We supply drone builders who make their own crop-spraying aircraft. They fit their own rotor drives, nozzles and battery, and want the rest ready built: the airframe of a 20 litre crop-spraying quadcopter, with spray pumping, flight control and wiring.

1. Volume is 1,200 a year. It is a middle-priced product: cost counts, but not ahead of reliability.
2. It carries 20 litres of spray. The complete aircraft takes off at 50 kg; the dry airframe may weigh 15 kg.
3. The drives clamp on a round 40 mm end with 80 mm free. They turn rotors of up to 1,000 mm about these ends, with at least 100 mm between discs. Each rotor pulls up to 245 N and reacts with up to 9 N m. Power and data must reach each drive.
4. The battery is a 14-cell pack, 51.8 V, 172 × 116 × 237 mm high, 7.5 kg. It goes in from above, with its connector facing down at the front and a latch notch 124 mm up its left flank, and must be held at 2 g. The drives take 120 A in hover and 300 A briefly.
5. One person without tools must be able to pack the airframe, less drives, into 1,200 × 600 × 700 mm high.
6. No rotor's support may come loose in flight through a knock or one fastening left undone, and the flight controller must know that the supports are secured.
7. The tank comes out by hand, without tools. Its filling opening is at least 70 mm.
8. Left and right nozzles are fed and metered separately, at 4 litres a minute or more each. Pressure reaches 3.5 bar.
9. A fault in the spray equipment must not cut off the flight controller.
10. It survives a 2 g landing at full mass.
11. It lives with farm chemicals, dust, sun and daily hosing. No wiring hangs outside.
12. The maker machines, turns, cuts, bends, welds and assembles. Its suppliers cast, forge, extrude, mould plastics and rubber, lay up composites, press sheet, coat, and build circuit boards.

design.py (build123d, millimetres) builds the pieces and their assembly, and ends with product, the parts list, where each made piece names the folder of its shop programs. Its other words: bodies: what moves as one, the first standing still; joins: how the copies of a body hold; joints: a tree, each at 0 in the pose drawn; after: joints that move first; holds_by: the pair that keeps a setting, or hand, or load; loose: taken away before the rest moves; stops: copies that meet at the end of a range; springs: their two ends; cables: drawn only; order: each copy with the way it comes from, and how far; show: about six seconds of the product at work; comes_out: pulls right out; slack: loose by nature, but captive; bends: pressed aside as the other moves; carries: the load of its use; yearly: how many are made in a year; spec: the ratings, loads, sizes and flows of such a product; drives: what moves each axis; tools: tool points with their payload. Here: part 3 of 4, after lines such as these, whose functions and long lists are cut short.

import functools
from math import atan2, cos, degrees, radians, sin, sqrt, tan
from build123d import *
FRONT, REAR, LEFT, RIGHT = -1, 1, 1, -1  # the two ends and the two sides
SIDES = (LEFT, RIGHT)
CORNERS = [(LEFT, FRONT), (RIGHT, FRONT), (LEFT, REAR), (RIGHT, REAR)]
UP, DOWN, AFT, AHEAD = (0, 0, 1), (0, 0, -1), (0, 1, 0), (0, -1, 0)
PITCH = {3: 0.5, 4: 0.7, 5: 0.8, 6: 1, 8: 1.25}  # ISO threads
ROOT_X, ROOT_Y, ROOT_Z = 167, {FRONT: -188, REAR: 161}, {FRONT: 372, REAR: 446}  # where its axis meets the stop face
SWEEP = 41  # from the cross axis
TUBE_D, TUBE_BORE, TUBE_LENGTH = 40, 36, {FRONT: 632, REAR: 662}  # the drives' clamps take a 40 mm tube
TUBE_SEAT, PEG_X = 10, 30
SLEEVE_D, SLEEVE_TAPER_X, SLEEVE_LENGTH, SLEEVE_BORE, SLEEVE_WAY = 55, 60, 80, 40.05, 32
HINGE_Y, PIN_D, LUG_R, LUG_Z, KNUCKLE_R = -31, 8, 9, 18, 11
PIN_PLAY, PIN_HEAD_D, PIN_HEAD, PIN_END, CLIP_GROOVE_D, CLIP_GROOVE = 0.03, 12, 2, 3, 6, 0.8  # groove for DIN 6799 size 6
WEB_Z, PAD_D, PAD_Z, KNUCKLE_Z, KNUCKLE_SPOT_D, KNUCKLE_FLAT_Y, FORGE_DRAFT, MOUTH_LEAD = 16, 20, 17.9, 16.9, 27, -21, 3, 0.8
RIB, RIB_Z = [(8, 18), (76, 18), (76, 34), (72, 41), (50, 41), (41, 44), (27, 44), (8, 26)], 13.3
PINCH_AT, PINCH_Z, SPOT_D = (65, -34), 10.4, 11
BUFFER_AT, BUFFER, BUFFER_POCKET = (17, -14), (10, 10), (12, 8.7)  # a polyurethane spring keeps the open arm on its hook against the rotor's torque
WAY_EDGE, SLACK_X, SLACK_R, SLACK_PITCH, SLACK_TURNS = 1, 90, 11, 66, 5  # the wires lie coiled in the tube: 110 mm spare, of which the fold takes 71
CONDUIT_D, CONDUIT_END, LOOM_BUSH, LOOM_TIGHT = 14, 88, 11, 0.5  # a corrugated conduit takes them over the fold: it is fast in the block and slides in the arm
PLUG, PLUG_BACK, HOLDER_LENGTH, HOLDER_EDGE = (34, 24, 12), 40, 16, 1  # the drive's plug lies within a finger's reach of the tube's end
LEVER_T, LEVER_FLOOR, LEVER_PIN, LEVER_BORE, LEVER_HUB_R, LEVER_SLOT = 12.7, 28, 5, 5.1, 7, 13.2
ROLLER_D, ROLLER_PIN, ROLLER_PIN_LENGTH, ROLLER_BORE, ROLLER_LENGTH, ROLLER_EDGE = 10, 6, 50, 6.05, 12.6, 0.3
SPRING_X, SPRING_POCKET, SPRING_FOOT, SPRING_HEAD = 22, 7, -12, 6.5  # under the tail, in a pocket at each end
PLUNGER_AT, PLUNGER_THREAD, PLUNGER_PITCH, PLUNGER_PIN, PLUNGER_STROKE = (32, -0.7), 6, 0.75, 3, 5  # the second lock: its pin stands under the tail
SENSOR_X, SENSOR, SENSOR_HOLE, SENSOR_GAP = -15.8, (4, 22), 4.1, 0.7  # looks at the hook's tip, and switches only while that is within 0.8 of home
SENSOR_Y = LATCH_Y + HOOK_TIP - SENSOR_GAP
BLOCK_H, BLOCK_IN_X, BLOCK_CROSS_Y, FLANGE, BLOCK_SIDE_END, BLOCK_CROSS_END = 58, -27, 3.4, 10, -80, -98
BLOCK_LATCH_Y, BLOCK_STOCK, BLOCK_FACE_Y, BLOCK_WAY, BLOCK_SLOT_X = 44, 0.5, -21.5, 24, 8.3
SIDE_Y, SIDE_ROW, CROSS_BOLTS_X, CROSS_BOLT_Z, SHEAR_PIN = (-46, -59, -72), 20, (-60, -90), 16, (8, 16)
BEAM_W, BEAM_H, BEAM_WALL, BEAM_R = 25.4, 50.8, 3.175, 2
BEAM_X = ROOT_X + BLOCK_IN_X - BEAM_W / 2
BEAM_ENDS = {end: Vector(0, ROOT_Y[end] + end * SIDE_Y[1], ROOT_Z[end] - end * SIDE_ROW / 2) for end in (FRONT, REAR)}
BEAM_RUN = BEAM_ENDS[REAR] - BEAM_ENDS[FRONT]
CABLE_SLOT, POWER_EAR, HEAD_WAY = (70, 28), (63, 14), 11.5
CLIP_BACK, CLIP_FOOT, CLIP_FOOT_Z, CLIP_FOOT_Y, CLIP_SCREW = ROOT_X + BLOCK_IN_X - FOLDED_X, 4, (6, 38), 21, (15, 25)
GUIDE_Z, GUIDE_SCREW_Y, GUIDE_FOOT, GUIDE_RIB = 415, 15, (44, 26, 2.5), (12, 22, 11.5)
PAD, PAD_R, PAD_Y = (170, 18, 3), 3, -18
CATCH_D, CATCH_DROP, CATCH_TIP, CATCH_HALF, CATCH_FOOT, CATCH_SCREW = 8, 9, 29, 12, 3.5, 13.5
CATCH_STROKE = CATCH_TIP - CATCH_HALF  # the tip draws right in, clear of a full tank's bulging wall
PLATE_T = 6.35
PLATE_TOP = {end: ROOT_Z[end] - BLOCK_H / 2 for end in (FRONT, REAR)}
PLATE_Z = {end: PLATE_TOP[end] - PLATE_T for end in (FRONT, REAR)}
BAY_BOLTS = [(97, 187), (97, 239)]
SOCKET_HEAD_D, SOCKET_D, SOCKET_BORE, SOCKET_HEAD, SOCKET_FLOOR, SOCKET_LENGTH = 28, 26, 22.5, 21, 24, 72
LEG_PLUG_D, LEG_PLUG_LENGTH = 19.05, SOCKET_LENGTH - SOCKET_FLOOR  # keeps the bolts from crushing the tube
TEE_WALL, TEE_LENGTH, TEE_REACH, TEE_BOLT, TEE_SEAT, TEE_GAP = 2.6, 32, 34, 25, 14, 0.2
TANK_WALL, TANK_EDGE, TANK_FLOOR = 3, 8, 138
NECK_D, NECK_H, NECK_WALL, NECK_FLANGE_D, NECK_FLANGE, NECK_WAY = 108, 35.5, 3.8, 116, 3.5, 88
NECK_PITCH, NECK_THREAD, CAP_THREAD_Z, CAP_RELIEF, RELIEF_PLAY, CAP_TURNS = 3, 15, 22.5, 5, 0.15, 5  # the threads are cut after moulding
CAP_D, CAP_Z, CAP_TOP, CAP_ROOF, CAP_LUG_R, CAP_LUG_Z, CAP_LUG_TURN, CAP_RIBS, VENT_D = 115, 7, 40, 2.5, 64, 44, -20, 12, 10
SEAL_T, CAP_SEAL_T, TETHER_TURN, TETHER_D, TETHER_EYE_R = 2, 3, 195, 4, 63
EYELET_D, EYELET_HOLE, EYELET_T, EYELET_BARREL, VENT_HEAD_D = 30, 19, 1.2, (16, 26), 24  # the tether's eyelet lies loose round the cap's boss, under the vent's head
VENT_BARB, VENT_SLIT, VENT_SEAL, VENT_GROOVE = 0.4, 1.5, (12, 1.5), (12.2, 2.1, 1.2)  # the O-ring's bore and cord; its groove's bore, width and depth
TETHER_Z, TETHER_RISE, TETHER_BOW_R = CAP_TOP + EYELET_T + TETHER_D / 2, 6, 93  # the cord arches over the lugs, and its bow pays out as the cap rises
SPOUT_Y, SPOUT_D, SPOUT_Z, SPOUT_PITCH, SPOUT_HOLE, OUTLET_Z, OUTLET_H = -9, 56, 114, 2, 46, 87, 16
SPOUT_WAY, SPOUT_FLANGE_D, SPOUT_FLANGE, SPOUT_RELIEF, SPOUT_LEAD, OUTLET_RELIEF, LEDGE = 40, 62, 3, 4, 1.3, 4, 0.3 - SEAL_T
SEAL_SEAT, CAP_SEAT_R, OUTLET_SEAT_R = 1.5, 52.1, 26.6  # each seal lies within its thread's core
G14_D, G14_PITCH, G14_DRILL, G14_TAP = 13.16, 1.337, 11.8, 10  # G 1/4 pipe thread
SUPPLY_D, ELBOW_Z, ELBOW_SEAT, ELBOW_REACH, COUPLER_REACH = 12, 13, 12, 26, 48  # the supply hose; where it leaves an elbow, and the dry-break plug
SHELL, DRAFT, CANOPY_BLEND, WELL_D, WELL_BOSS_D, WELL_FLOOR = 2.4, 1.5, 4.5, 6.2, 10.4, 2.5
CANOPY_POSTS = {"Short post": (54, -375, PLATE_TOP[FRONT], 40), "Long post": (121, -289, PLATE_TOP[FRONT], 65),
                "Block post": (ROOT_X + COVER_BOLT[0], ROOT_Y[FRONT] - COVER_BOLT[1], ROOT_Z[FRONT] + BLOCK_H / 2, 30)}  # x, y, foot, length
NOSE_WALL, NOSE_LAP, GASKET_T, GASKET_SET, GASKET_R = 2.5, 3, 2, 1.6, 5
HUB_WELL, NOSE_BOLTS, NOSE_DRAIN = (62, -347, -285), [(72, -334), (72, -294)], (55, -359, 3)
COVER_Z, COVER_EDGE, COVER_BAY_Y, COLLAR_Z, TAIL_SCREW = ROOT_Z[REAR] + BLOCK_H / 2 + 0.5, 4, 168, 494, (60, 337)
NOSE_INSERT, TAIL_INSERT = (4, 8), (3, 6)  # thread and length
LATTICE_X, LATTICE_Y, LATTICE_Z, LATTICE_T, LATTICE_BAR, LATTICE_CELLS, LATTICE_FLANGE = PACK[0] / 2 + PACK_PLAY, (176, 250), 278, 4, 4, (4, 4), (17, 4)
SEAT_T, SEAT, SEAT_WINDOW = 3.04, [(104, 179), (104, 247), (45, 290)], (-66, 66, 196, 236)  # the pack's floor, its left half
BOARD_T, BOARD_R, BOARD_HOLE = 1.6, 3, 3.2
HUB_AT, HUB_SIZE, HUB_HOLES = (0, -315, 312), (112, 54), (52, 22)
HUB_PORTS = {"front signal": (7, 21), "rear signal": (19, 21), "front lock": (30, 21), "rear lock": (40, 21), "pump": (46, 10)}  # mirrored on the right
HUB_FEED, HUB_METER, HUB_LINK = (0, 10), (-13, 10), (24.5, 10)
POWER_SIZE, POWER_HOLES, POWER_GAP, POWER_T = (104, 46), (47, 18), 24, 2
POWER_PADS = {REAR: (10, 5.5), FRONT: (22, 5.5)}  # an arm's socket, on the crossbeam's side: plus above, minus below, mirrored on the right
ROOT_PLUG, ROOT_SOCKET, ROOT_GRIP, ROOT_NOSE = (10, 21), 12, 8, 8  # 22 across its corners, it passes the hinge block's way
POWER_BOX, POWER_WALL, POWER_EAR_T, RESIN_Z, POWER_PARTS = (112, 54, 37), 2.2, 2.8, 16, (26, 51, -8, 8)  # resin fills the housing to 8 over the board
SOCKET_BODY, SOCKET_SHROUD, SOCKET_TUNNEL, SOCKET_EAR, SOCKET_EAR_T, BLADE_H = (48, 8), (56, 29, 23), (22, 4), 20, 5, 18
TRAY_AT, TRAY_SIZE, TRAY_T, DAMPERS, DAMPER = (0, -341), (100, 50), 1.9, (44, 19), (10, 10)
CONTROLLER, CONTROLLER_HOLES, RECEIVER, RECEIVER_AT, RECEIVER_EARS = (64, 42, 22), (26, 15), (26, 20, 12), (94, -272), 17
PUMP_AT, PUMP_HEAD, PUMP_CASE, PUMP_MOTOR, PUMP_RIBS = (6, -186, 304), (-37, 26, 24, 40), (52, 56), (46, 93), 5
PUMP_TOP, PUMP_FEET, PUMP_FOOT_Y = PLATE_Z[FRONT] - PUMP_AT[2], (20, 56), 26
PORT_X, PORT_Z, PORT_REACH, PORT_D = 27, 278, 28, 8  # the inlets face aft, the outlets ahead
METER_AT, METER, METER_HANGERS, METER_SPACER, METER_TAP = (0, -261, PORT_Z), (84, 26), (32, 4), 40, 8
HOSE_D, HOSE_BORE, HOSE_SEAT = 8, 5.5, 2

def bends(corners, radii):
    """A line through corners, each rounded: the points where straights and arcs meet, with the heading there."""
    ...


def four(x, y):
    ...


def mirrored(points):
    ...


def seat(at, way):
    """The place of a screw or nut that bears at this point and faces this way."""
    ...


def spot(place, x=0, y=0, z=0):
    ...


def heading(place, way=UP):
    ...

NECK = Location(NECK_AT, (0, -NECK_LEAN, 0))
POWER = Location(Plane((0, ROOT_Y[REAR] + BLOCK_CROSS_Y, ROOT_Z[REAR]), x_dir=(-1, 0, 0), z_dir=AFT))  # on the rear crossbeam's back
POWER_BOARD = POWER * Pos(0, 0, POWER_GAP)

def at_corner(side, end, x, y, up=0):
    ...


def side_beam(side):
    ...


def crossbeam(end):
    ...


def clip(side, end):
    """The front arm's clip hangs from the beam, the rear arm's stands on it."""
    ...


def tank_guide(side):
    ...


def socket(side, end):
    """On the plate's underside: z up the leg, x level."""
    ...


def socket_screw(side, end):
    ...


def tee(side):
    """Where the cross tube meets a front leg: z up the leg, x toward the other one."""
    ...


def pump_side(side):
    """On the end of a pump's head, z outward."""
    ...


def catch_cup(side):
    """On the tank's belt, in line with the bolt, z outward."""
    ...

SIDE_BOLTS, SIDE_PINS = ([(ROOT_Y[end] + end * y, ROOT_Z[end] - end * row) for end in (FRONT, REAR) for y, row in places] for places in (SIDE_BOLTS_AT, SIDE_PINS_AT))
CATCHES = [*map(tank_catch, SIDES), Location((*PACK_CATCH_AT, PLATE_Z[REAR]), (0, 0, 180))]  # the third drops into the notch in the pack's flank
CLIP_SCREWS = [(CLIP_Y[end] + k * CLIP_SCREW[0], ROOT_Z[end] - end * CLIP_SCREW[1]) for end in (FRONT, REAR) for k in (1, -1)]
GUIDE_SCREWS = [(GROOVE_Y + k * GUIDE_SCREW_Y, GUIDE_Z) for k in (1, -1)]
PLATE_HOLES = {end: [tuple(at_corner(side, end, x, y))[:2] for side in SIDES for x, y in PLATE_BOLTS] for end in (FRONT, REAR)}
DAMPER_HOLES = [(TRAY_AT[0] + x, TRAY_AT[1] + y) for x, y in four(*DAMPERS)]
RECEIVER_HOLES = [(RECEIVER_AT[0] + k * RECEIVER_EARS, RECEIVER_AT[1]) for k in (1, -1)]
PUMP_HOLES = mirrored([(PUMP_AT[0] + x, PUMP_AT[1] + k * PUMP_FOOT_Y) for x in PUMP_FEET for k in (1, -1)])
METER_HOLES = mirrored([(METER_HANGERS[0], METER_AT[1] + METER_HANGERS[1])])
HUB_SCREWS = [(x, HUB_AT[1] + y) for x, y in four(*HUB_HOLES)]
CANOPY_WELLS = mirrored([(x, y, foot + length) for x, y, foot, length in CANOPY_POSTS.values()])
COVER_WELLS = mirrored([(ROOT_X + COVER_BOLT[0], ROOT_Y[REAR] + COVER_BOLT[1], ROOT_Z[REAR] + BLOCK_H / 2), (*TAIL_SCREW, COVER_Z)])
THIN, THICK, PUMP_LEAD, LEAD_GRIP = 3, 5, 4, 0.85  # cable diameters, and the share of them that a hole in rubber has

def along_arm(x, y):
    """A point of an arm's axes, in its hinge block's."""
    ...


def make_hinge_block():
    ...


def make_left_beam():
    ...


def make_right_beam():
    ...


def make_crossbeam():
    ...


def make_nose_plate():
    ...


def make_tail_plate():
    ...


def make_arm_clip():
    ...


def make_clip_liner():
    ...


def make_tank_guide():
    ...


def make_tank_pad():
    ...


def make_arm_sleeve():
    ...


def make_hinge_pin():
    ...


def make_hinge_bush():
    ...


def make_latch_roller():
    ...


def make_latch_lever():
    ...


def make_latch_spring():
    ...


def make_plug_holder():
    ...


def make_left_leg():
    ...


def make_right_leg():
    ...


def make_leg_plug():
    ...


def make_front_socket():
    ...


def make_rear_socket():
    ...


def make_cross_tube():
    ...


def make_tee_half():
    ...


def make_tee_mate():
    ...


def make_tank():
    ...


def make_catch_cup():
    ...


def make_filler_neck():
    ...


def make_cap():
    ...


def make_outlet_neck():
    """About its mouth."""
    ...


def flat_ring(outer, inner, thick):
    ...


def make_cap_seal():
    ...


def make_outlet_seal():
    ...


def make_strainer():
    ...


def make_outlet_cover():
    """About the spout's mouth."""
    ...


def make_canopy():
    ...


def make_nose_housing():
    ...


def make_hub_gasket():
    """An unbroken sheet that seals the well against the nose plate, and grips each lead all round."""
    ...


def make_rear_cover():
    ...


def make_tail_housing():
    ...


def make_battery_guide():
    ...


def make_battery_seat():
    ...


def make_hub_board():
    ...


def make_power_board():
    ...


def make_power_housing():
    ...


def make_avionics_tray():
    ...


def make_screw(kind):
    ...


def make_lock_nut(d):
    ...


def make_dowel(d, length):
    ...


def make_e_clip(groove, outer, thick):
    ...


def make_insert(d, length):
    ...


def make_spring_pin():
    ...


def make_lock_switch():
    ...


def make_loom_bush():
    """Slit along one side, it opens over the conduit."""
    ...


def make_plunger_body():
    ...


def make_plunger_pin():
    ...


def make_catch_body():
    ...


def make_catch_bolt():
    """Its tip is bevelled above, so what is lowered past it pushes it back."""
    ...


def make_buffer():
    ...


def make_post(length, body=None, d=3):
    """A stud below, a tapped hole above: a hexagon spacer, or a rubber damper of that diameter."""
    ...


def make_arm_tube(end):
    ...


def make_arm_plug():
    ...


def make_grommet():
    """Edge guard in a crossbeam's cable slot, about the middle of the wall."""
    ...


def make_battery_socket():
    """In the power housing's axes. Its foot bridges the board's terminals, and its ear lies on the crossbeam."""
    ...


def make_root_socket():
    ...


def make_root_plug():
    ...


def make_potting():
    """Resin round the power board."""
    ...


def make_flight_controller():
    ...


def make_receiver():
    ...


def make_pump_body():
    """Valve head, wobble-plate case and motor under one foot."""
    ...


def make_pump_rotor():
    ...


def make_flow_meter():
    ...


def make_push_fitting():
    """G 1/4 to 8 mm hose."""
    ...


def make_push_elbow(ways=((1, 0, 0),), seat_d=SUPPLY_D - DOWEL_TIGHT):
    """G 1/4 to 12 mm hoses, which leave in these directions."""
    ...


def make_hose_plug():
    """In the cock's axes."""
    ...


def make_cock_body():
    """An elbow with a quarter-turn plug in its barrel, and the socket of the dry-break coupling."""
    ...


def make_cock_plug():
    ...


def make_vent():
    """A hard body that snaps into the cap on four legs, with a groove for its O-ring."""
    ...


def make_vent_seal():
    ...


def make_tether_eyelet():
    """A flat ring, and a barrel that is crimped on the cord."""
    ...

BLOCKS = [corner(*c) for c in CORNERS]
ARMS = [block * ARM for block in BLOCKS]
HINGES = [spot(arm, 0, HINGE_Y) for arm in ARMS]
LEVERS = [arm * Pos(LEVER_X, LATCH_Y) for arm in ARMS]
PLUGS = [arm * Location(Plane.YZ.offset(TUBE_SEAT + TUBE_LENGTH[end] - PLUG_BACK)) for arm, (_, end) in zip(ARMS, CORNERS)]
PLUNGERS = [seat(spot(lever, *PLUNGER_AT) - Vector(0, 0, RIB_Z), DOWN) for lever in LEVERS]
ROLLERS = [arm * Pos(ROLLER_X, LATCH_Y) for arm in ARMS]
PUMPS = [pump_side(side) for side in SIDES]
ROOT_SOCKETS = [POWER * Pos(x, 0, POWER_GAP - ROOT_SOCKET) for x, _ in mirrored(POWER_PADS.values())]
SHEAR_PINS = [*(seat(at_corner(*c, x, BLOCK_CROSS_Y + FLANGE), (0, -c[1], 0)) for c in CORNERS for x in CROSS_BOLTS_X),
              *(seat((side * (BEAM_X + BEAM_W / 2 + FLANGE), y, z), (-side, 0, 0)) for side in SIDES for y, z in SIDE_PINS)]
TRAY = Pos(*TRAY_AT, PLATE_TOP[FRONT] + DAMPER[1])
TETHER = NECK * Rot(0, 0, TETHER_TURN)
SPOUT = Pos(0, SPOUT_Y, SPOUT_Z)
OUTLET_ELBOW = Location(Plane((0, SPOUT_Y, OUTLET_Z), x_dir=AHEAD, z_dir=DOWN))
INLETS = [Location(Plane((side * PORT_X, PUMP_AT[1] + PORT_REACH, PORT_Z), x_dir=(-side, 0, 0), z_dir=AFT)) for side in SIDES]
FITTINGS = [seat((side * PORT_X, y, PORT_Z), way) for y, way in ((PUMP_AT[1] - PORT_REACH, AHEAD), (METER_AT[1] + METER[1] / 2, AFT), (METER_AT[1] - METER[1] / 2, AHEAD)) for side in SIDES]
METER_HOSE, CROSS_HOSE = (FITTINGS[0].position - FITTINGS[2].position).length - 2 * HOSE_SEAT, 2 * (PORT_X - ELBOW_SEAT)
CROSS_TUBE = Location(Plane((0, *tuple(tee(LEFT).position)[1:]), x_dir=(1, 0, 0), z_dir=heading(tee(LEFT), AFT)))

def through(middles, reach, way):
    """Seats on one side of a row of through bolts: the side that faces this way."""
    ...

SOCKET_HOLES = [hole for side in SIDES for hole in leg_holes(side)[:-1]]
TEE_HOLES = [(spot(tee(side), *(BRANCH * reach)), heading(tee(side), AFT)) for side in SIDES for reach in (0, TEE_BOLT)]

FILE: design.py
# Each screw in tapped metal goes in with medium thread-locker, and each plug and fitting with thread sealant; neither is listed as a join
SCREWS = {
    "Side beam screw": ("ISO7380 M6x12", [seat((side * (BEAM_X + BEAM_W / 2 - BEAM_WALL), y, z), (-side, 0, 0)) for side in SIDES for y, z in SIDE_BOLTS]),
    "Crossbeam screw": ("ISO7380 M6x12", [seat(at_corner(*c, x, BLOCK_CROSS_Y - BEAM_WALL, k * CROSS_BOLT_Z), (0, -c[1], 0)) for c in CORNERS for x in CROSS_BOLTS_X for k in (1, -1)]),
    "Plate screw": ("ISO4762 M5x16", [seat((*p, PLATE_Z[end]), DOWN) for end in (FRONT, REAR) for p in PLATE_HOLES[end]]),
    "Socket screw": ("ISO4762 M8x20", [seat(socket_screw(*c) + Vector(0, 0, PLATE_T), UP) for c in CORNERS]),
    "Leg bolt": ("ISO7380 M4x35", through(SOCKET_HOLES, SOCKET_D / 2, lambda at: (at.X, 0, 0))),
    "Tee bolt": ("ISO7380 M4x35", through(TEE_HOLES, TEE_SEAT, lambda at: AHEAD)),
    "Clip screw": ("ISO7380 M3x8", [seat((side * (BEAM_X + BEAM_W / 2 + CLIP_FOOT - 0.1), y, z), (side, 0, 0)) for side in SIDES for y, z in CLIP_SCREWS]),
    "Guide screw": ("ISO7380 M3x6", [seat((side * (BEAM_X - BEAM_W / 2 - GUIDE_FOOT[2]), y, z), (-side, 0, 0)) for side in SIDES for y, z in GUIDE_SCREWS]),
    "Power housing screw": ("ISO7380 M3x6", [POWER * Pos(*p, POWER_EAR_T) for p in four(*POWER_EAR)]),
    "Power board screw": ("TAPPING 2.9x9.5", [POWER_BOARD * seat((*p, 0), DOWN) for p in four(*POWER_HOLES)]),
    "Hub screw": ("TAPPING 2.9x8", [seat((*p, HUB_AT[2] + BOARD_T), UP) for p in HUB_SCREWS]),
    "Nose screw": ("ISO4762 M4x14", [seat((*p, PLATE_TOP[FRONT]), UP) for p in mirrored(NOSE_BOLTS)]),
    "Bay bolt": ("ISO4762 M4x20", [seat((*p, PLATE_TOP[REAR] + NOSE_WALL), UP) for p in mirrored(BAY_BOLTS)]),
    "Canopy screw": ("ISO4762 M3x8", [seat((x, y, z + WELL_FLOOR), UP) for x, y, z in CANOPY_WELLS]),
    "Cover screw": ("ISO4762 M3x8", [seat((x, y, z + WELL_FLOOR), UP) for x, y, z in COVER_WELLS]),
    "Tray screw": ("ISO4762 M3x6", [TRAY * Pos(*p, TRAY_T) for p in four(*DAMPERS)]),
    "Controller screw": ("ISO4762 M3x6", [TRAY * seat((*p, 0), DOWN) for p in four(*CONTROLLER_HOLES)]),
    "Receiver screw": ("ISO4762 M3x8", [seat((*p, PLATE_TOP[FRONT] + 2), UP) for p in RECEIVER_HOLES]),
    "Pump screw": ("ISO4762 M4x12", [seat((*p, PLATE_TOP[FRONT]), UP) for p in PUMP_HOLES]),
    "Meter screw": ("ISO4762 M4x12", [seat((*p, PLATE_TOP[FRONT]), UP) for p in METER_HOLES]),
    "Catch screw": ("ISO7380 M4x8", [catch * seat((0, k * CATCH_SCREW, -CATCH_FOOT), DOWN) for catch in CATCHES for k in (1, -1)]),
    "Battery socket screw": ("ISO7380 M4x10", [POWER * seat((side * SOCKET_EAR, BEAM_H / 2 + SOCKET_EAR_T, -BEAM_W / 2), AFT) for side in SIDES]),
    "Seat bolt": ("ISO4762 M4x14", [seat((*p, LATTICE_Z - SEAT_T), DOWN) for p in mirrored(BAY_BOLTS)]),
    "Pinch screw": ("ISO4762 M5x30", [arm * Pos(*PINCH_AT, PINCH_Z) for arm in ARMS]),
    "Tube peg": ("ISO4026 M5x10", [arm * Pos(PEG_X, 0, SLEEVE_D / 2) for arm in ARMS]),
}
NUTS = {
    "Leg nut": (4, through(SOCKET_HOLES, SOCKET_D / 2, lambda at: (-at.X, 0, 0))),
    "Tee nut": (4, through(TEE_HOLES, TEE_SEAT, lambda at: AFT)),
    "Bay nut": (4, [seat((*p, PLATE_Z[REAR] - LATTICE_FLANGE[1] + 0.06), DOWN) for p in mirrored(BAY_BOLTS)]),
    "Seat nut": (4, [seat((*p, LATTICE_Z + LATTICE_FLANGE[1] - 0.06), UP) for p in mirrored(BAY_BOLTS)]),
    "Pinch nut": (5, [arm * seat((*PINCH_AT, -PINCH_Z), DOWN) for arm in ARMS]),
}


def placed(piece, places):
    return [place * piece for place in places]


def screws(name):
    return placed(make_screw(SCREWS[name][0]), SCREWS[name][1])


def nuts(name):
    return placed(make_lock_nut(NUTS[name][0]), NUTS[name][1])


def posts(name):
    x, y, foot, length = CANOPY_POSTS[name]
    return placed(make_post(length), [Pos(side * x, y, foot) for side in SIDES])


if __name__ == "__main__":
    assembly = Compound(children=[
        *placed(make_crossbeam(), [crossbeam(FRONT), crossbeam(REAR)]),  # Crossbeam
        side_beam(LEFT) * make_left_beam(),  # Left beam-1
        side_beam(RIGHT) * make_right_beam(),  # Right beam-1
        *placed(make_hinge_block(), BLOCKS),  # Hinge block
        *screws("Side beam screw"),  # Side beam screw
        *screws("Crossbeam screw"),  # Crossbeam screw
        *placed(make_spring_pin(), SHEAR_PINS),  # Shear pin
        *placed(make_grommet(), [crossbeam(end) * seat((0, (BEAM_W - BEAM_WALL) / 2, 0), AFT) * Rot(0, 0, 90) for end in (FRONT, REAR)]),  # Grommet
        *placed(make_latch_roller(), ROLLERS),  # Latch roller
        *placed(make_dowel(ROLLER_PIN, ROLLER_PIN_LENGTH), [roller * Pos(0, 0, BLOCK_H / 2 - ROLLER_PIN_LENGTH) for roller in ROLLERS]),  # Roller dowel
        *placed(make_lock_switch(), [arm * seat((SENSOR_X, SENSOR_Y, 0), AFT) for arm in ARMS]),  # Lock switch
        *placed(make_loom_bush(), [arm * seat((-WAY_EDGE - LOOM_BUSH, 0, 0), (1, 0, 0)) for arm in ARMS]),  # Loom bush
        *placed(make_buffer(), [arm * seat((-BUFFER_POCKET[1], *BUFFER_AT), (-1, 0, 0)) for arm in ARMS]),  # Arm buffer
        *placed(make_arm_clip(), [clip(*c) for c in CORNERS]),  # Arm clip
        *placed(make_clip_liner(), [clip(*c) for c in CORNERS]),  # Clip liner
        *screws("Clip screw"),  # Clip screw
        *placed(make_tank_guide(), map(tank_guide, SIDES)),  # Tank guide
        *screws("Guide screw"),  # Guide screw
        *placed(make_tank_pad(), [side_beam(side) * Location((0, PAD_Y, BEAM_H / 2), (0, 0, 90)) for side in SIDES]),  # Tank pad
        *placed(make_catch_body(), CATCHES),  # Catch body
        *placed(make_catch_bolt(), CATCHES),  # Catch bolt
        *screws("Catch screw"),  # Catch screw
        Pos(0, 0, PLATE_Z[FRONT]) * make_nose_plate(),  # Nose plate-1
        Pos(0, 0, PLATE_Z[REAR]) * make_tail_plate(),  # Tail plate-1
        *screws("Plate screw"),  # Plate screw
        *placed(make_front_socket(), [socket(side, FRONT) for side in SIDES]),  # Front socket
        *placed(make_rear_socket(), [socket(side, REAR) for side in SIDES]),  # Rear socket
        *screws("Socket screw"),  # Socket screw
        Pos() * make_left_leg(),  # Left leg-1
        Pos() * make_right_leg(),  # Right leg-1
        *placed(make_leg_plug(), [socket(side, end) * Pos(0, 0, -SOCKET_FLOOR - LEG_PLUG_LENGTH / 2) for side in SIDES for end in (FRONT, REAR)]),  # Leg plug
        *screws("Leg bolt"),  # Leg bolt
        *nuts("Leg nut"),  # Leg nut
        CROSS_TUBE * make_cross_tube(),  # Cross tube-1
        *placed(make_tee_half(), map(tee, SIDES)),  # Tee half
        *placed(make_tee_mate(), map(tee, SIDES)),  # Tee mate
        *screws("Tee bolt"),  # Tee bolt

        *nuts("Tee nut"),  # Tee nut
        *placed(make_arm_sleeve(), ARMS),  # Arm sleeve
        *placed(make_hinge_bush(), [arm * seat((0, HINGE_Y, k * KNUCKLE_Z), (0, 0, k)) for arm in ARMS for k in (1, -1)]),  # Hinge bush
        *placed(make_hinge_pin(), [Pos(at) * Pos(0, 0, BLOCK_H / 2) for at in HINGES]),  # Hinge pin
        *placed(make_e_clip(CLIP_GROOVE_D, 12, 0.7), [Pos(at) * Pos(0, 0, -BLOCK_H / 2 - 0.85) for at in HINGES]),  # Pin clip
        *placed(make_latch_lever(), LEVERS),  # Latch lever
        *placed(make_latch_spring(), [lever * seat((SPRING_X, SPRING_FOOT, 0), AFT) for lever in LEVERS]),  # Latch spring
        *placed(make_dowel(LEVER_PIN, 26), [lever * Pos(0, 0, -13) for lever in LEVERS]),  # Lever dowel
        *placed(make_plunger_body(), PLUNGERS),  # Plunger body
        *placed(make_plunger_pin(), PLUNGERS),  # Plunger pin
        *placed(make_arm_tube(FRONT), ARMS[:2]),  # Front arm tube
        *placed(make_arm_tube(REAR), ARMS[2:]),  # Rear arm tube
        *screws("Pinch screw"),  # Pinch screw
        *nuts("Pinch nut"),  # Pinch nut
        *screws("Tube peg"),  # Tube peg
        *placed(make_plug_holder(), PLUGS),  # Plug holder
        *placed(make_arm_plug(), PLUGS),  # Arm plug
        Pos() * make_tank(),  # Tank-1
        *placed(make_catch_cup(), map(catch_cup, SIDES)),  # Catch cup
        NECK * make_filler_neck(),  # Filler neck-1
        NECK * Pos(0, 0, NECK_FLANGE) * make_strainer(),  # Strainer-1
        NECK * make_cap(),  # Cap-1
        NECK * Pos(0, 0, CAP_TOP - CAP_ROOF - CAP_SEAL_T) * make_cap_seal(),  # Cap seal-1
        TETHER * Pos(0, 0, CAP_TOP) * make_tether_eyelet(),  # Tether eyelet-1
        NECK * Pos(0, 0, CAP_TOP + 2) * make_vent(),  # Vent-1
        NECK * Pos(0, 0, CAP_TOP + 2 + VENT_GROOVE[2] / 2) * make_vent_seal(),  # Vent seal-1
        SPOUT * make_outlet_neck(),  # Outlet neck-1
        SPOUT * make_outlet_cover(),  # Outlet cover-1
        SPOUT * Pos(0, 0, LEDGE) * make_outlet_seal(),  # Outlet seal-1
        SPOUT * Pos(0, 0, LEDGE - 1.5) * flat_ring(44, 36, 1.5),  # Outlet filter-1
        OUTLET_ELBOW * make_cock_body(),  # Cock body-1
        OUTLET_ELBOW * make_cock_plug(),  # Cock plug-1
        OUTLET_ELBOW * make_hose_plug(),  # Hose plug-1
        Pos() * make_canopy(),  # Canopy-1
        *posts("Short post"),  # Short post
        *posts("Long post"),  # Long post
        *posts("Block post"),  # Block post
        *screws("Canopy screw"),  # Canopy screw
        Pos() * make_nose_housing(),  # Nose housing-1
        *placed(make_insert(*NOSE_INSERT), [Pos(*p, PLATE_Z[FRONT]) for p in mirrored(NOSE_BOLTS)]),  # Nose insert
        *screws("Nose screw"),  # Nose screw
        Pos(0, 0, PLATE_Z[FRONT] - GASKET_T) * make_hub_gasket(),  # Hub gasket-1
        Pos(HUB_AT) * make_hub_board(),  # Hub board-1
        *screws("Hub screw"),  # Hub screw
        *placed(make_post(DAMPER[1], DAMPER[0]), [Pos(*p, PLATE_TOP[FRONT]) for p in DAMPER_HOLES]),  # Damper
        TRAY * make_avionics_tray(),  # Avionics tray-1
        *screws("Tray screw"),  # Tray screw
        TRAY * Pos(0, 0, TRAY_T) * make_flight_controller(),  # Flight controller-1
        *screws("Controller screw"),  # Controller screw
        Pos(*RECEIVER_AT, PLATE_TOP[FRONT]) * make_receiver(),  # Receiver-1
        *screws("Receiver screw"),  # Receiver screw
        Pos() * make_rear_cover(),  # Rear cover-1
        *screws("Cover screw"),  # Cover screw
        Pos() * make_tail_housing(),  # Tail housing-1
        *placed(make_insert(*TAIL_INSERT), [Pos(*p, COVER_Z) for p in mirrored([TAIL_SCREW])]),  # Tail insert
        *placed(make_battery_guide(), [Location(Plane((side * LATTICE_X, (BAY_BOLTS[0][1] + BAY_BOLTS[1][1]) / 2, PLATE_Z[REAR]), (0, side, 0), (side, 0, 0))) for side in SIDES]),  # Battery guide
        *screws("Bay bolt"),  # Bay bolt
        *nuts("Bay nut"),  # Bay nut
        Pos(0, 0, LATTICE_Z - SEAT_T) * make_battery_seat(),  # Battery seat-1
        *screws("Seat bolt"),  # Seat bolt
        *nuts("Seat nut"),  # Seat nut
        POWER * make_power_housing(),  # Power housing-1
        *screws("Power housing screw"),  # Power housing screw
        POWER_BOARD * make_power_board(),  # Power board-1
        *screws("Power board screw"),  # Power board screw
        POWER * make_battery_socket(),  # Battery socket-1
        *screws("Battery socket screw"),  # Battery socket screw
        *placed(make_root_socket(), ROOT_SOCKETS),  # Root socket
        *placed(make_root_plug(), ROOT_SOCKETS),  # Root plug
        POWER * make_potting(),  # Potting-1
        *placed(make_pump_body(), PUMPS),  # Pump body
        *placed(make_pump_rotor(), PUMPS),  # Pump rotor
        *screws("Pump screw"),  # Pump screw
        INLETS[0] * make_push_elbow(),  # Elbow-1
        INLETS[1] * make_push_elbow([(1, 0, 0), AFT]),  # Inlet tee-1
        INLETS[0] * seat((ELBOW_SEAT, 0, ELBOW_Z), (1, 0, 0)) * flat_ring(SUPPLY_D, 8.5, CROSS_HOSE),  # Cross hose-1
        Pos(METER_AT) * make_flow_meter(),  # Flow meter-1
        *placed(make_post(METER_SPACER, d=4), [Pos(*p, PLATE_Z[FRONT] - METER_SPACER) for p in METER_HOLES]),  # Meter spacer
        *screws("Meter screw"),  # Meter screw
        *placed(make_push_fitting(), FITTINGS),  # Hose fitting
        *placed(flat_ring(HOSE_D, HOSE_BORE, METER_HOSE), [fitting * Pos(0, 0, HOSE_SEAT) for fitting in FITTINGS[:2]]),  # Meter hose
    ])


# ================================================================ Cables
def cable(d, finish, *stretches, then=()):
    """Each stretch is a body and the corners of the way on it; the cable hangs free from one stretch to the next."""
    through = [[body, tuple(at), tuple(way)] for body, corners in stretches for at, way in bends(corners, [3.1 * d] * (len(corners) - 2))]
    return {"d": d, "finish": finish, "through": [*through, *then]}


def into_arm(k, y, up, lane_x=None, lane_y=None):
    """The corner at which a lane of a beam meets the cable's line in arm k, and its way on through the hinge block."""
    s, c = sin(radians(SWEEP)), cos(radians(SWEEP))
    x = (lane_x + y * s) / c if lane_y is None else (lane_y - y * c) / s
    return [at_corner(*CORNERS[k], *along_arm(reach, y), up) for reach in (x, -6)]


def down_arm(k, y, up, pin):
    """From inside the sleeve to a pin of the plug, by a loose coil that pays out as the arm folds."""
    side, end = CORNERS[k]
    plug = TUBE_SEAT + TUBE_LENGTH[end] - PLUG_BACK - PLUG[0] / 2

    def at(turn):
        swell = sin(radians(90 * max(0, min(1, turn, SLACK_TURNS - turn)))) ** 2
        angle, (v, w) = radians(360 * turn + 90 - 13 * pin), (y, up) if turn < 1 else (pin, 0)
        return at_corner(side, end, *along_arm(SLACK_X + turn * SLACK_PITCH, v + swell * (SLACK_R * cos(angle) - v)), w + swell * (SLACK_R * sin(angle) - w))

    turns = [(30 - SLACK_X) / SLACK_PITCH, *(n / 4 for n in range(4 * SLACK_TURNS + 1)), (plug - SLACK_X) / SLACK_PITCH]
    return [[ARM_NAMES[k], tuple(at(turn)), tuple((at(turn + 0.01) - at(turn - 0.01)).normalized())] for turn in turns]


def in_side_beam(side, end, x, up):
    """A point in a side beam near that end, x from the arm's root and up from the beam's centre line."""
    return BEAM_ENDS[end] + BEAM_RUN.normalized() * (end * 9) + Vector(side * (ROOT_X + x), 0, up)


def from_hub(x, y, z):
    return [Vector(x, HUB_AT[1] + y, up) for up in (HUB_AT[2] + BOARD_T, z)]


def from_power(x, up, lane_y, back=POWER_GAP - ROOT_SOCKET - ROOT_GRIP):
    """From a root plug's back to a lane of the rear crossbeam."""
    return [Vector(x, y, ROOT_Z[REAR] + up) for y in (POWER.position.Y + back, ROOT_Y[REAR] + lane_y)]


def harness(side):
    front, rear = CORNERS.index((side, FRONT)), CORNERS.index((side, REAR))
    cables = []
    apart, aside, signal = 2.6, 1.2, -2.9  # the three lie together in the conduit
    for pole, finish, front_up, lane in ((1, "red rubber", -8.5, -42.5), (-1, "black rubber", -14, -37)):
        x, up = POWER_PADS[REAR]
        way = [*from_power(side * x, pole * up, -16), *into_arm(rear, aside, pole * apart, lane_y=-16)]
        cables.append(cable(THICK, finish, ("frame", way), then=down_arm(rear, aside, pole * apart, 7 * pole)))
        x, up = POWER_PADS[FRONT]
        way = [*from_power(side * x, pole * up, -10.5), at_corner(side, REAR, lane, -10.5, front_up), in_side_beam(side, REAR, lane, -2.1), *into_arm(front, pole * apart, aside, lane_x=lane)]
        cables.append(cable(THICK, finish, ("frame", way), then=down_arm(front, pole * apart, aside, 7 * pole)))
    for k in (front, rear):
        cables.append(cable(CONDUIT_D, "black plastic", ("frame", [spot(ARMS[k], -x) for x in (WAY_EDGE + LOOM_BUSH + 1, 6)]), (ARM_NAMES[k], [spot(ARMS[k], x) for x in (30, CONDUIT_END)])))

    def to_crossbeam(port, slot_x, lane_y, up):
        x, y = HUB_PORTS[port]
        return [*from_hub(side * x, y, ROOT_Z[FRONT] + up), Vector(side * slot_x, ROOT_Y[FRONT] - 30, ROOT_Z[FRONT] + up), Vector(side * slot_x, ROOT_Y[FRONT] - lane_y, ROOT_Z[FRONT] + up)]

    def to_switch(k):
        return [spot(ARMS[k], x, SENSOR_Y - SENSOR[1] + THIN / 2) for x in (-31, SENSOR_X - SENSOR[0] / 2)]

    def aft(lane_y, lane):
        return [at_corner(side, FRONT, lane, lane_y, 7.5), in_side_beam(side, FRONT, lane, 2.9)]

    cables.append(cable(THIN, "grey rubber", ("frame", to_crossbeam("front signal", 6, -16, -4) + into_arm(front, 0, signal, lane_y=-16)), then=down_arm(front, 0, signal, 0)))
    cables.append(cable(THIN, "grey rubber", ("frame", to_crossbeam("rear signal", 12, -14, 7.5) + aft(-14, -42.5) + into_arm(rear, signal, 0, lane_x=-42.5)), then=down_arm(rear, signal, 0, 0)))
    cables.append(cable(THIN, "grey rubber", ("frame", to_crossbeam("front lock", 19, -12, -7.5) + [at_corner(side, FRONT, -64, -12, -7.5)] + to_switch(front))))
    cables.append(cable(THIN, "grey rubber", ("frame", to_crossbeam("rear lock", 25, -7, 3) + aft(-7, -38) + [in_side_beam(side, REAR, -38, 2.9), at_corner(side, REAR, -38, -22, 7)] + to_switch(rear))))
    x, y = HUB_PORTS["pump"]
    motor = spot(pump_side(side), z=PUMP_CASE[1] + 4)
    cables.append(cable(PUMP_LEAD, "black rubber", ("frame", [*from_hub(side * x, y, 358), Vector(motor.X, -240, 358), Vector(motor.X, -240, motor.Z), motor - Vector(0, PUMP_MOTOR[0] / 2, 0)])))
    return cables


ARM_NAMES = ["front left arm", "front right arm", "rear left arm", "rear right arm"]
LINK_Z = PLATE_TOP[FRONT] + DAMPER[1] + TRAY_T + CONTROLLER[2] / 2
# Rails. The 14S pack (51.8 V, 58.8 V when full; 120 A in hover, 300 A briefly) plugs into the socket on the power board; pulling it isolates everything. It brings its own cell protection.
#   51.8 V, 4 x 30 A (75 A peak): from a root plug on the power board to each arm plug, by a red and a black 10 AWG wire in braided sleeving. The drives carry their own controllers.
#   51.8 V, 0.15 A, through a 2 A fuse on the power board: one core of the 20 AWG feed, to the hub's flight converter alone.
#   51.8 V, 2.5 A (4 A peak), through a 6.3 A fuse on the power board: the feed's second core, to the hub's spray side. The third core is the return.
#   51.8 V, 2 x 1.2 A (1.9 A peak), each through its own 2.5 A fuse: hub to each pump (driver built in) with its speed and tacho lines, switched by a MOSFET on the controller's enable line.
#   12 V, 0.1 A, from the spray converter: flow meter. 12 V, 0.5 A, from either converter through a diode: flight controller, 5 V for the drives' bus ports and, through a 0.1 A current limiter, four lock switches.
#   CAN: the flight controller's first port to the hub, and from there to each arm plug; its second port, through the hub, to the flow meter alone. The receiver hangs on the controller; its motor cut is the stop.
CABLES = [
    *harness(LEFT), *harness(RIGHT),
    cable(THICK, "black rubber", ("frame", [*from_power(0, 0, -12, POWER_GAP), Vector(32, ROOT_Y[REAR] - 12, ROOT_Z[REAR] + 14), at_corner(LEFT, REAR, -40, -12, 11), in_side_beam(LEFT, REAR, -40, 18.5), in_side_beam(LEFT, FRONT, -40, 18.5),
                                            at_corner(LEFT, FRONT, -36, -10, 14), at_corner(LEFT, FRONT, -70, -10, 0), Vector(0, ROOT_Y[FRONT] + 10, ROOT_Z[FRONT]), *from_hub(*HUB_FEED, ROOT_Z[FRONT])[::-1]])),
    cable(THIN, "black rubber", ("frame", [*from_hub(*HUB_METER, 354), Vector(-10, -256, 354), Vector(-10, -256, PLATE_Z[FRONT] - METER_SPACER)])),
    cable(PUMP_LEAD, "black rubber", ("frame", [*from_hub(*HUB_LINK, LINK_Z), Vector(HUB_LINK[0], TRAY_AT[1] + CONTROLLER[1] / 2, LINK_Z)])),
    cable(THIN, "black rubber", ("frame", [(RECEIVER_AT[0], RECEIVER_AT[1] - RECEIVER[1] / 2, 352), (RECEIVER_AT[0], -300, 352), (60, TRAY_AT[1], LINK_Z), (CONTROLLER[0] / 2, TRAY_AT[1], LINK_Z)])),
    cable(SUPPLY_D, "clear", ("hose plug", [spot(OUTLET_ELBOW, x, 0, ELBOW_Z) for x in (COUPLER_REACH - 13, COUPLER_REACH + 2)]),
          ("frame", [(-24, -131, 135), spot(INLETS[1], 0, 90, ELBOW_Z), spot(INLETS[1], 0, ELBOW_SEAT + 1, ELBOW_Z)])),
    # The tether ends in an eyelet, in which the cap turns
    cable(TETHER_D, "black rubber", ("tether eyelet", [spot(TETHER, r, 0, z) for r, z in ((EYELET_BARREL[0], TETHER_Z), (EYELET_BARREL[1] + 2, TETHER_Z), (CAP_LUG_R, TETHER_Z + TETHER_RISE))]),
          ("tank", [spot(TETHER, r, 0, z) for r, z in ((TETHER_BOW_R, CAP_TOP / 2), (TETHER_BOW_R, CAP_Z), (TETHER_EYE_R + 4, NECK_FLANGE / 2))])),
]


# ================================================================ The product
def copies(name, count, first=1):
    return [f"{name}-{first + k}" for k in range(count)]


def put(names, way=UP, travel=80):
    return {"put": names, "from": tuple(way), "travel": travel} if isinstance(names, list) else put([names], way, travel)


def fasten(name, first=0, last=None, travel=None):
    """Steps for these copies of a screw or nut, one for each direction."""
    kind, places = SCREWS.get(name) or NUTS[name]
    ways = {}
    for k, place in list(enumerate(places))[first:last]:
        ways.setdefault(tuple(round(v, 5) + 0.0 for v in heading(place)), []).append(f"{name}-{k + 1}")
    return [put(names, way, travel or (float(kind.split("x")[-1]) + 2 if name in SCREWS else 12)) for way, names in ways.items()]


def group(name, steps, way=UP, travel=80):
    return [{"group": name, "steps": steps}, put(f"@{name}", way, travel)]


def guide_nuts(name):
    """They come from the side, between a battery guide's ribs."""
    return [{"put": [f"{name}-{k + 1}"], "path": [tuple(heading(place) * 12), (place.position.X / 4, 0, 0)]} for k, place in enumerate(NUTS[name][1])]


def tube_name(k):
    return f"{'Front' if k < 2 else 'Rear'} arm tube-{k % 2 + 1}"


def hinge_steps(k, way):
    """Block, sleeve and latch are put together on the bench, where the pin and each dowel are pressed over an anvil; the lever holds its spring in the pockets."""
    arm, n = ARMS[k], k + 1
    out, aside, up = heading(arm, (1, 0, 0)), heading(arm, AFT), heading(arm)
    sleeve = [{"put": [f"Arm sleeve-{n}"]}, put(f"Hinge bush-{2 * k + 1}", up, 25), put(f"Hinge bush-{2 * k + 2}", -up, 25)]
    drop = aside * (SENSOR[1] / 2 - SENSOR_Y)
    steps = [{"put": [f"Hinge block-{n}"]}, {"put": [f"Lock switch-{n}"], "path": [tuple(drop), tuple(out * 30)]}, put(f"Arm buffer-{n}", out, 25),
             put(f"Latch roller-{n}", aside, 30), put(f"Roller dowel-{n}", up, 55), *group(f"sleeve {n}", sleeve, out, 40), put(f"Hinge pin-{n}", UP, 65), put(f"Pin clip-{n}", (-1, 0, 0), 10),
             put(f"Latch spring-{n}", aside, 25), put(f"Latch lever-{n}", aside, 25), put(f"Lever dowel-{n}", UP, 45), put([f"Plunger body-{n}", f"Plunger pin-{n}"], DOWN, 20)]
    return group(f"hinge {n}", steps, way)


def pin_steps(first, last):
    return [put(f"Shear pin-{k + 1}", -heading(SHEAR_PINS[k]), SHEAR_PIN[1] + 2) for k in range(first, last)]


def arm_steps(k):
    out, n = heading(ARMS[k], (1, 0, 0)), k + 1
    plug = group(f"plug {n}", [{"put": [f"Plug holder-{n}"]}, put(f"Arm plug-{n}", out, 30)], out, PLUG_BACK + 25)
    return [put(f"Loom bush-{n}", out, SLEEVE_LENGTH + 20), *group(f"tube {n}", [{"put": [tube_name(k)]}, *plug], out, 80), *fasten("Tube peg", k, n), *fasten("Pinch screw", k, n), *fasten("Pinch nut", k, n)]


def leg_steps(k):
    side = SIDES[k]
    steps = [{"put": [("Left leg-1", "Right leg-1")[k]]}]
    for n, (end, name) in enumerate(((FRONT, "Front"), (REAR, "Rear")), 2 * k + 1):
        steps += [put(copy, heading(socket(side, end)), 55) for copy in (f"Leg plug-{n}", f"{name} socket-{k + 1}")]
    return group(f"leg {k + 1}", steps + fasten("Leg bolt", 4 * k, 4 * k + 4) + fasten("Leg nut", 4 * k, 4 * k + 4), DOWN, 60)


def pump_steps(k):
    n = k + 1
    return [{"put": [f"Pump body-{n}", f"Pump rotor-{n}"]}, put(f"Hose fitting-{n}", AHEAD, 15), put(f"Meter hose-{n}", AHEAD, 15), put(("Elbow-1", "Inlet tee-1")[k], AFT, 15)]


# Each arm's loom goes in root plug first, through hinge and beams and out of the rear crossbeam's slot; its bush and its tube follow. The spare coil lets it reach the power module.
# The hub's leads are threaded through the gasket before their crimped contacts are clicked into their plugs, and plugged in while the nose housing hangs below the plate. Cables have no steps
ORDER = [
    {"put": ["Crossbeam-1"]},
    *hinge_steps(0, AHEAD), *hinge_steps(1, AHEAD), *fasten("Crossbeam screw", 0, 8, 40), *pin_steps(0, 4),
    *group("rear beam", [{"put": ["Crossbeam-2"]}, *hinge_steps(2, AFT), *hinge_steps(3, AFT), *fasten("Crossbeam screw", 8, 16, 40), *pin_steps(4, 8)], AFT),
    put(["Left beam-1", "Right beam-1"]), *fasten("Side beam screw", travel=40), *pin_steps(8, 16),
    {"put": copies("Grommet", 2), "in_place": "opened"},
    *(step for k, (side, _) in enumerate(CORNERS) for step in group(f"clip {k + 1}", [{"put": [f"Arm clip-{k + 1}"]}, put(f"Clip liner-{k + 1}", AFT, 25)], (side, 0, 0), 30)), *fasten("Clip screw"),
    put("Tank guide-1", (-1, 0, 0), 20), put("Tank guide-2", (1, 0, 0), 20), *fasten("Guide screw"), put(copies("Tank pad", 2)),
    *(step for k in range(4) for step in arm_steps(k)),
    *group("power", [{"put": ["Power board-1"]}, put(copies("Root socket", 4), AHEAD, 20), put("Battery socket-1", AFT, 50), put("Power housing-1", AFT, 40), *fasten("Power board screw"),
                     {"put": ["Potting-1"], "in_place": "poured"}, put(copies("Root plug", 4), AHEAD, 25)], AFT, 40), *fasten("Power housing screw"), *fasten("Battery socket screw"),
    put(["Nose plate-1", "Tail plate-1"], DOWN), *fasten("Plate screw"),
    *group("spray", [*pump_steps(0), put("Cross hose-1", (-1, 0, 0), 20), *group("pump 2", pump_steps(1), (-1, 0, 0), 20),
                     *group("meter", [{"put": ["Flow meter-1"]}, put(copies("Meter spacer", 2), UP, 15), put(copies("Hose fitting", 2, 3), AFT, 15), put(copies("Hose fitting", 2, 5), AHEAD, 15)], AHEAD, 20)], DOWN),
    *fasten("Pump screw"), *fasten("Meter screw"),
    put(copies("Damper", 4)), *group("avionics", [{"put": ["Avionics tray-1"]}, put("Flight controller-1"), *fasten("Controller screw")]), *fasten("Tray screw"), put("Receiver-1"), *fasten("Receiver screw"),
    {"group": "nose", "steps": [{"put": ["Nose housing-1"]}, put(copies("Nose insert", 4)), put("Hub board-1"), *fasten("Hub screw"), put("Hub gasket-1")]},
    {"put": ["@nose"], "path": [(0, 0, -4), (0, -30, 0), (0, 0, -70)]}, *fasten("Nose screw"),
    *leg_steps(0), *leg_steps(1), *fasten("Socket screw"),
    put("Cross tube-1", heading(CROSS_TUBE), 40),
    *(put(f"{name}-{k + 1}", heading(tee(side), (0, way, 0)), 30) for k, side in enumerate(SIDES) for name, way in (("Tee half", 1), ("Tee mate", -1))), *fasten("Tee bolt"), *fasten("Tee nut"),
    *group("tail", [{"put": ["Tail housing-1"]}, put(copies("Tail insert", 2))]), *fasten("Bay bolt"), put(copies("Battery guide", 2), DOWN, 30), *guide_nuts("Bay nut"),
    put("Battery seat-1", DOWN, 20), *fasten("Seat bolt"), *guide_nuts("Seat nut"),
    *(put([f"Catch body-{k + 1}", f"Catch bolt-{k + 1}"], heading(catch, DOWN), 25) for k, catch in enumerate(CATCHES)), *fasten("Catch screw"),
    put([name for kind in CANOPY_POSTS for name in copies(kind, 2)]), put("Canopy-1", UP, 130), *fasten("Canopy screw", travel=40), put("Rear cover-1"), *fasten("Cover screw", travel=40),
    {"group": "tank", "steps": [{"put": ["Tank-1"]}, put("Filler neck-1", heading(NECK)), put("Outlet neck-1", DOWN, 20), put("Strainer-1", heading(NECK), 100),
                                *(put(f"Catch cup-{k + 1}", heading(catch_cup(side)), 20) for k, side in enumerate(SIDES)),
                                *group("outlet", [{"put": ["Outlet cover-1"]}, put("Outlet filter-1"), put("Outlet seal-1"), put(["Cock body-1", "Cock plug-1"], DOWN, 15)], DOWN, 30)]},
    {**put("@tank", UP, 500), "aside": {f"Catch bolt-{k + 1}": (side * CATCH_STROKE, 0, 0) for k, side in enumerate(SIDES)}}, put("Hose plug-1", AHEAD, 20),
    *group("cap", [{"put": ["Cap-1"]}, put("Cap seal-1", -heading(NECK), 40), put("Tether eyelet-1", heading(NECK), 15),
                   *group("vent", [{"put": ["Vent-1"]}, put("Vent seal-1", -heading(NECK), 15)], heading(NECK), 15)], heading(NECK), 40),
]

BLACK, ANODISED, POWDER, LIME, RUBBER = "#161616 plastic", "#1a1a1c anodised", "#1a1a1c paint", "#c9d61c plastic", "black rubber"
ALLOY, NYLON, HARD = "aluminium 6061-T6", "PA6-GF30", "stainless steel 420"
MADE = {
    "Crossbeam": ("aluminium 6063-T6", ANODISED), "Left beam": ("aluminium 6063-T6", ANODISED), "Right beam": ("aluminium 6063-T6", ANODISED),
    "Hinge block": (ALLOY, ANODISED), "Nose plate": (ALLOY, ANODISED), "Tail plate": (ALLOY, ANODISED),
    "Arm sleeve": (ALLOY, ANODISED), "Hinge pin": (HARD, "stainless steel"), "Hinge bush": ("phosphor bronze", "bronze"), "Latch lever": (HARD, "blackened steel"),
    "Latch roller": (HARD, "stainless steel"), "Latch spring": ("stainless steel 304", "stainless steel"), "Plug holder": ("rubber EPDM", RUBBER),
    "Arm clip": (NYLON, BLACK), "Clip liner": ("rubber EPDM", RUBBER), "Tank guide": (NYLON, BLACK), "Tank pad": ("rubber EPDM", RUBBER),
    "Left leg": (ALLOY, POWDER), "Right leg": (ALLOY, POWDER), "Front socket": (ALLOY, ANODISED), "Rear socket": (ALLOY, ANODISED), "Cross tube": (ALLOY, ANODISED),
    "Leg plug": ("acetal (POM)", BLACK), "Tee half": (NYLON, BLACK), "Tee mate": (NYLON, BLACK),
    "Tank": ("HDPE", "#b2b2b5 plastic"), "Catch cup": ("HDPE", "#b2b2b5 plastic"), "Filler neck": ("HDPE", BLACK), "Cap": ("PP", BLACK), "Cap seal": ("foam", RUBBER), "Strainer": ("PP", "white plastic"),
    "Outlet neck": ("HDPE", "#b2b2b5 plastic"), "Outlet cover": ("PP", BLACK), "Outlet seal": ("rubber FKM", RUBBER),
    "Canopy": ("ASA", LIME), "Rear cover": ("ASA", LIME), "Nose housing": (NYLON, BLACK), "Tail housing": (NYLON, BLACK), "Battery guide": (NYLON, BLACK),
    "Hub gasket": ("rubber NBR", RUBBER), "Hub board": ("FR4", "green plastic"), "Power board": ("FR4", "green plastic"), "Power housing": ("PA6-GF30 V0", BLACK),
    "Avionics tray": ("aluminium 5052-H32", "aluminium"), "Battery seat": ("aluminium 5052-H32", ANODISED),
}


def thread(male, d, start, end, pitch=None):
    return {"male": male, "d": d, "pitch": pitch or PITCH[d], "from": start, "to": end}


def bought(name, material, finish, grams, *threads):
    return {"bought": name, "material": material, "finish": finish, "grams": grams, **({"threads": list(threads)} if threads else {})}


def post_threads(length, d=3):
    return thread(True, d, (0, 0, 0), (0, 0, -6)), thread(False, d, (0, 0, length), (0, 0, length - min(8, length - 3)))


PUMP = "self-priming diaphragm pump, 5 litres a minute, 3.5 bar, on its sealed brushless motor 52 V 60 W, 3000 rpm, with driver and ball bearings"
COCK = "quarter-turn angle valve G1/4, with a dry-break coupling socket"
PLUNGER = f"indexing plunger M6 x 0.75, pin {PLUNGER_PIN}, stroke {PLUNGER_STROKE}, sprung shut, with rest position"
CATCH = f"flanged spring bolt, bevelled pin {CATCH_D}, stroke {CATCH_STROKE}, with rest position"
ROOT = "keyed two-pole {} 60 V 90 A, sealed"
BLUE, G14_STUD = "#1c2470 plastic", thread(True, G14_D, (0, 0, 0), (0, 0, -8), G14_PITCH)
METER_TOP = PLATE_Z[FRONT] - METER_SPACER - METER_AT[2]
PIECES = {
    **{name: {"folder": name.lower().replace(" ", "_"), "material": material, "finish": finish} for name, (material, finish) in MADE.items()},
    **{name: {"bought": kind, "material": "stainless steel 304", "finish": "blackened steel"} for name, (kind, _) in SCREWS.items()},
    **{name: {"bought": SCREWS[name][0], "material": "alloy steel 42CrMo4", "finish": "zinc steel"} for name in ("Side beam screw", "Crossbeam screw")},  # class 10.9, zinc flake
    **{name: {"bought": f"ISO10511 M{d}", "material": "stainless steel 304", "finish": "blackened steel"} for name, (d, _) in NUTS.items()},
    **{name: bought(f"hexagon spacer M3 x {p[3]}, male-female", ALLOY, "aluminium", round(p[3] * 0.07, 1), *post_threads(p[3])) for name, p in CANOPY_POSTS.items()},
    "Roller dowel": bought("hardened dowel ISO 8734, 6 m6 x 50, C1", HARD, "stainless steel", 10.9), "Lever dowel": bought("hardened dowel ISO 8734, 5 m6 x 26, C1", HARD, "stainless steel", 3.9),
    "Pin clip": {"bought": f"DIN6799 {CLIP_GROOVE_D}", "material": "stainless spring steel 301", "finish": "stainless steel"},
    "Arm buffer": bought("solid polyurethane spring {} x {}, 90 Shore A".format(*BUFFER), "rubber PU", RUBBER, 0.9),
    "Shear pin": bought("slotted spring pin ISO 8752, {} x {}".format(*SHEAR_PIN), "stainless spring steel 301", "stainless steel", 3.6),
    "Plunger body": bought(PLUNGER, "stainless steel 303", "blackened steel", 1.8, thread(True, PLUNGER_THREAD, (0, 0, 0), (0, 0, LEVER_SLOT / 2 + 0.2 - RIB_Z), PLUNGER_PITCH)),
    "Plunger pin": bought(PLUNGER, "stainless steel 303", "blackened steel", 3),
    "Catch body": bought(CATCH, ALLOY, ANODISED, 14), "Catch bolt": bought(CATCH, "stainless steel 303", "blackened steel", 20),
    "Nose insert": {"bought": "INSERT M{}x{}".format(*NOSE_INSERT)}, "Tail insert": {"bought": "INSERT M{}x{}".format(*TAIL_INSERT)},
    "Front arm tube": bought(f"carbon fibre tube 40 x 36, cut to {TUBE_LENGTH[FRONT]} and drilled", "carbon fibre", "#202022 paint", 234),
    "Rear arm tube": bought(f"carbon fibre tube 40 x 36, cut to {TUBE_LENGTH[REAR]} and drilled", "carbon fibre", "#202022 paint", 245),
    "Arm plug": bought("keyed drive plug 60 V 90 A, two power and four signal contacts", "PA6", BLACK, 18),
    "Root plug": bought(ROOT.format("cable plug"), "PA6-GF30 V0", BLACK, 7), "Root socket": bought(ROOT.format("board socket"), "PA6-GF30 V0", BLACK, 6),
    "Lock switch": bought("inductive proximity switch 12 V 10 mA, 4 x 22, flush, 1.5 mm, NPN, lead at the side", "stainless steel 304", "stainless steel", 1.5),
    "Loom bush": bought(f"split cable bush {BLOCK_WAY} x {CONDUIT_D}", "rubber EPDM", RUBBER, 4),
    "Potting": bought("polyurethane potting resin, flame retardant", "resin", BLACK, 80),
    "Grommet": bought("oval grommet 70 x 28", "rubber EPDM", RUBBER, 4),
    "Vent": bought("push-in breather valve 10, 15 litres a minute", "PP", BLACK, 2),
    "Vent seal": {"bought": "ORING {}x{}".format(*VENT_SEAL), "material": "rubber FKM", "finish": RUBBER},
    "Tether eyelet": bought(f"crimp eyelet for {TETHER_D} mm cord, hole {EYELET_HOLE}", "stainless steel 304", "blackened steel", 6),
    "Outlet filter": bought("filter disc 44, 50 mesh, in a rim", "stainless steel 316", "stainless steel", 6),
    "Elbow": bought("push-in elbow G1/4 to 12", "acetal (POM)", BLACK, 22, G14_STUD), "Inlet tee": bought("push-in corner tee G1/4 to 12 and 12", "acetal (POM)", BLACK, 28, G14_STUD),
    "Cock body": bought(COCK, "acetal (POM)", BLUE, 24, G14_STUD), "Cock plug": bought(COCK, "acetal (POM)", BLACK, 4),

    "Hose plug": bought("valved dry-break coupling plug to 12, push-in", "acetal (POM)", BLUE, 10),
    "Hose fitting": bought("push-in fitting G1/4 to 8", "acetal (POM)", BLUE, 9, G14_STUD),
    "Meter hose": bought(f"polyurethane hose {HOSE_D} x {HOSE_BORE}, cut to {METER_HOSE:.0f}", "TPU", "clear", 1), "Cross hose": bought(f"polyurethane hose {SUPPLY_D} x 8.5, cut to {CROSS_HOSE}", "TPU", "clear", 2),
    "Damper": bought("vibration mount 10 x 10 M3, male-female", "silicone", RUBBER, 3, *post_threads(DAMPER[1])),
    "Flight controller": bought("sealed flight controller 12 V 4 W with inertial unit and two CAN ports", ALLOY, "#2a2a2e paint", 110, *(thread(False, 3, (*p, 0), (*p, 7)) for p in four(*CONTROLLER_HOLES))),
    "Receiver": bought("sealed radio receiver 2.4 GHz, 12 V 1 W", "ABS", BLACK, 18),
    "Battery socket": bought("blade battery socket 60 V 300 A, flanged, drained, with board pins", "PA6-GF30 V0", BLACK, 95),
    "Pump body": bought(PUMP, ALLOY, ANODISED, 330, *(thread(False, 4, (PUMP_TOP, k * PUMP_FOOT_Y, z), (PUMP_HEAD[1] - 1, k * PUMP_FOOT_Y, z)) for z in PUMP_FEET for k in (1, -1)),
                        *(thread(False, G14_D, *((PORT_Z - PUMP_AT[2], k * y, PORT_X - PUMP_AT[0]) for y in (PORT_REACH, PORT_REACH - G14_TAP)), G14_PITCH) for k in (1, -1))),
    "Pump rotor": bought(PUMP, "stainless steel 316", "stainless steel", 60),
    "Flow meter": bought("two-channel electromagnetic flow meter 12 V 1 W, CAN", "PP", BLACK, 140,
                         *(thread(False, 4, (x, METER_HANGERS[1], METER_TOP), (x, METER_HANGERS[1], METER_TOP - METER_TAP)) for x, _ in METER_HOLES),
                         *(thread(False, G14_D, (x, y, 0), (x, y - G14_TAP * y / abs(y), 0), G14_PITCH) for x, y in four(PORT_X, METER[1] / 2))),
    "Meter spacer": bought(f"hexagon spacer M4 x {METER_SPACER}, male-female", ALLOY, ANODISED, 4.5, *post_threads(METER_SPACER, 4)),
}
PIECES["Filler neck"]["threads"] = [thread(True, NECK_D, (0, 0, NECK_H), (0, 0, NECK_H - NECK_THREAD), NECK_PITCH)]
PIECES["Cap"]["threads"] = [thread(False, NECK_D, (0, 0, CAP_THREAD_Z), (0, 0, CAP_TOP - CAP_ROOF - SEAL_SEAT - CAP_RELIEF), NECK_PITCH)]
PIECES["Outlet neck"]["threads"] = [thread(True, SPOUT_D, (0, 0, 0), (0, 0, TANK_FLOOR - SPOUT_Z - SPOUT_FLANGE - SPOUT_RELIEF), SPOUT_PITCH)]
PIECES["Outlet cover"]["threads"] = [thread(False, SPOUT_D, (0, 0, OUTLET_H), (0, 0, LEDGE + SEAL_SEAT + OUTLET_RELIEF), SPOUT_PITCH), thread(False, G14_D, (0, 0, OUTLET_Z - SPOUT_Z), (0, 0, OUTLET_Z - SPOUT_Z + 10), G14_PITCH)]

FOLDS, LATCHES, LOCKS, ROLLS = ([name.replace("arm", word) for name in ARM_NAMES] for word in ("fold", "latch", "plunger", "roller"))
PUMP_NAMES, BOLTS = ["left pump", "right pump"], ["left tank bolt", "right tank bolt", "pack bolt"]
ARM_PIECES = ["Arm sleeve", "Latch spring", "Lever dowel", "Plunger body", "Tube peg", "Pinch screw", "Pinch nut", "Plug holder", "Arm plug"]

product = {
    "name": "Airframe of a 20 litre crop-spraying quadcopter",
    "yearly": 1200,
    "pieces": PIECES,
    "bodies": {
        "frame": ["Crossbeam-1"],
        **{name: [f"{piece}-{k + 1}" for piece in ARM_PIECES] + copies("Hinge bush", 2, 2 * k + 1) + [tube_name(k)] for k, name in enumerate(ARM_NAMES)},
        **{name: [f"{piece}-{k + 1}"] for piece, names in (("Latch lever", LATCHES), ("Plunger pin", LOCKS), ("Latch roller", ROLLS), ("Pump rotor", PUMP_NAMES), ("Catch bolt", BOLTS)) for k, name in enumerate(names)},
        "tank": ["Tank-1", *copies("Catch cup", 2), "Filler neck-1", "Strainer-1", "Outlet neck-1", "Outlet cover-1", "Outlet seal-1", "Outlet filter-1", "Cock body-1"],
        "cock": ["Cock plug-1"],
        "hose plug": ["Hose plug-1"],
        "cap": ["Cap-1", "Cap seal-1", "Vent-1", "Vent seal-1"],
        "tether eyelet": ["Tether eyelet-1"],
    },
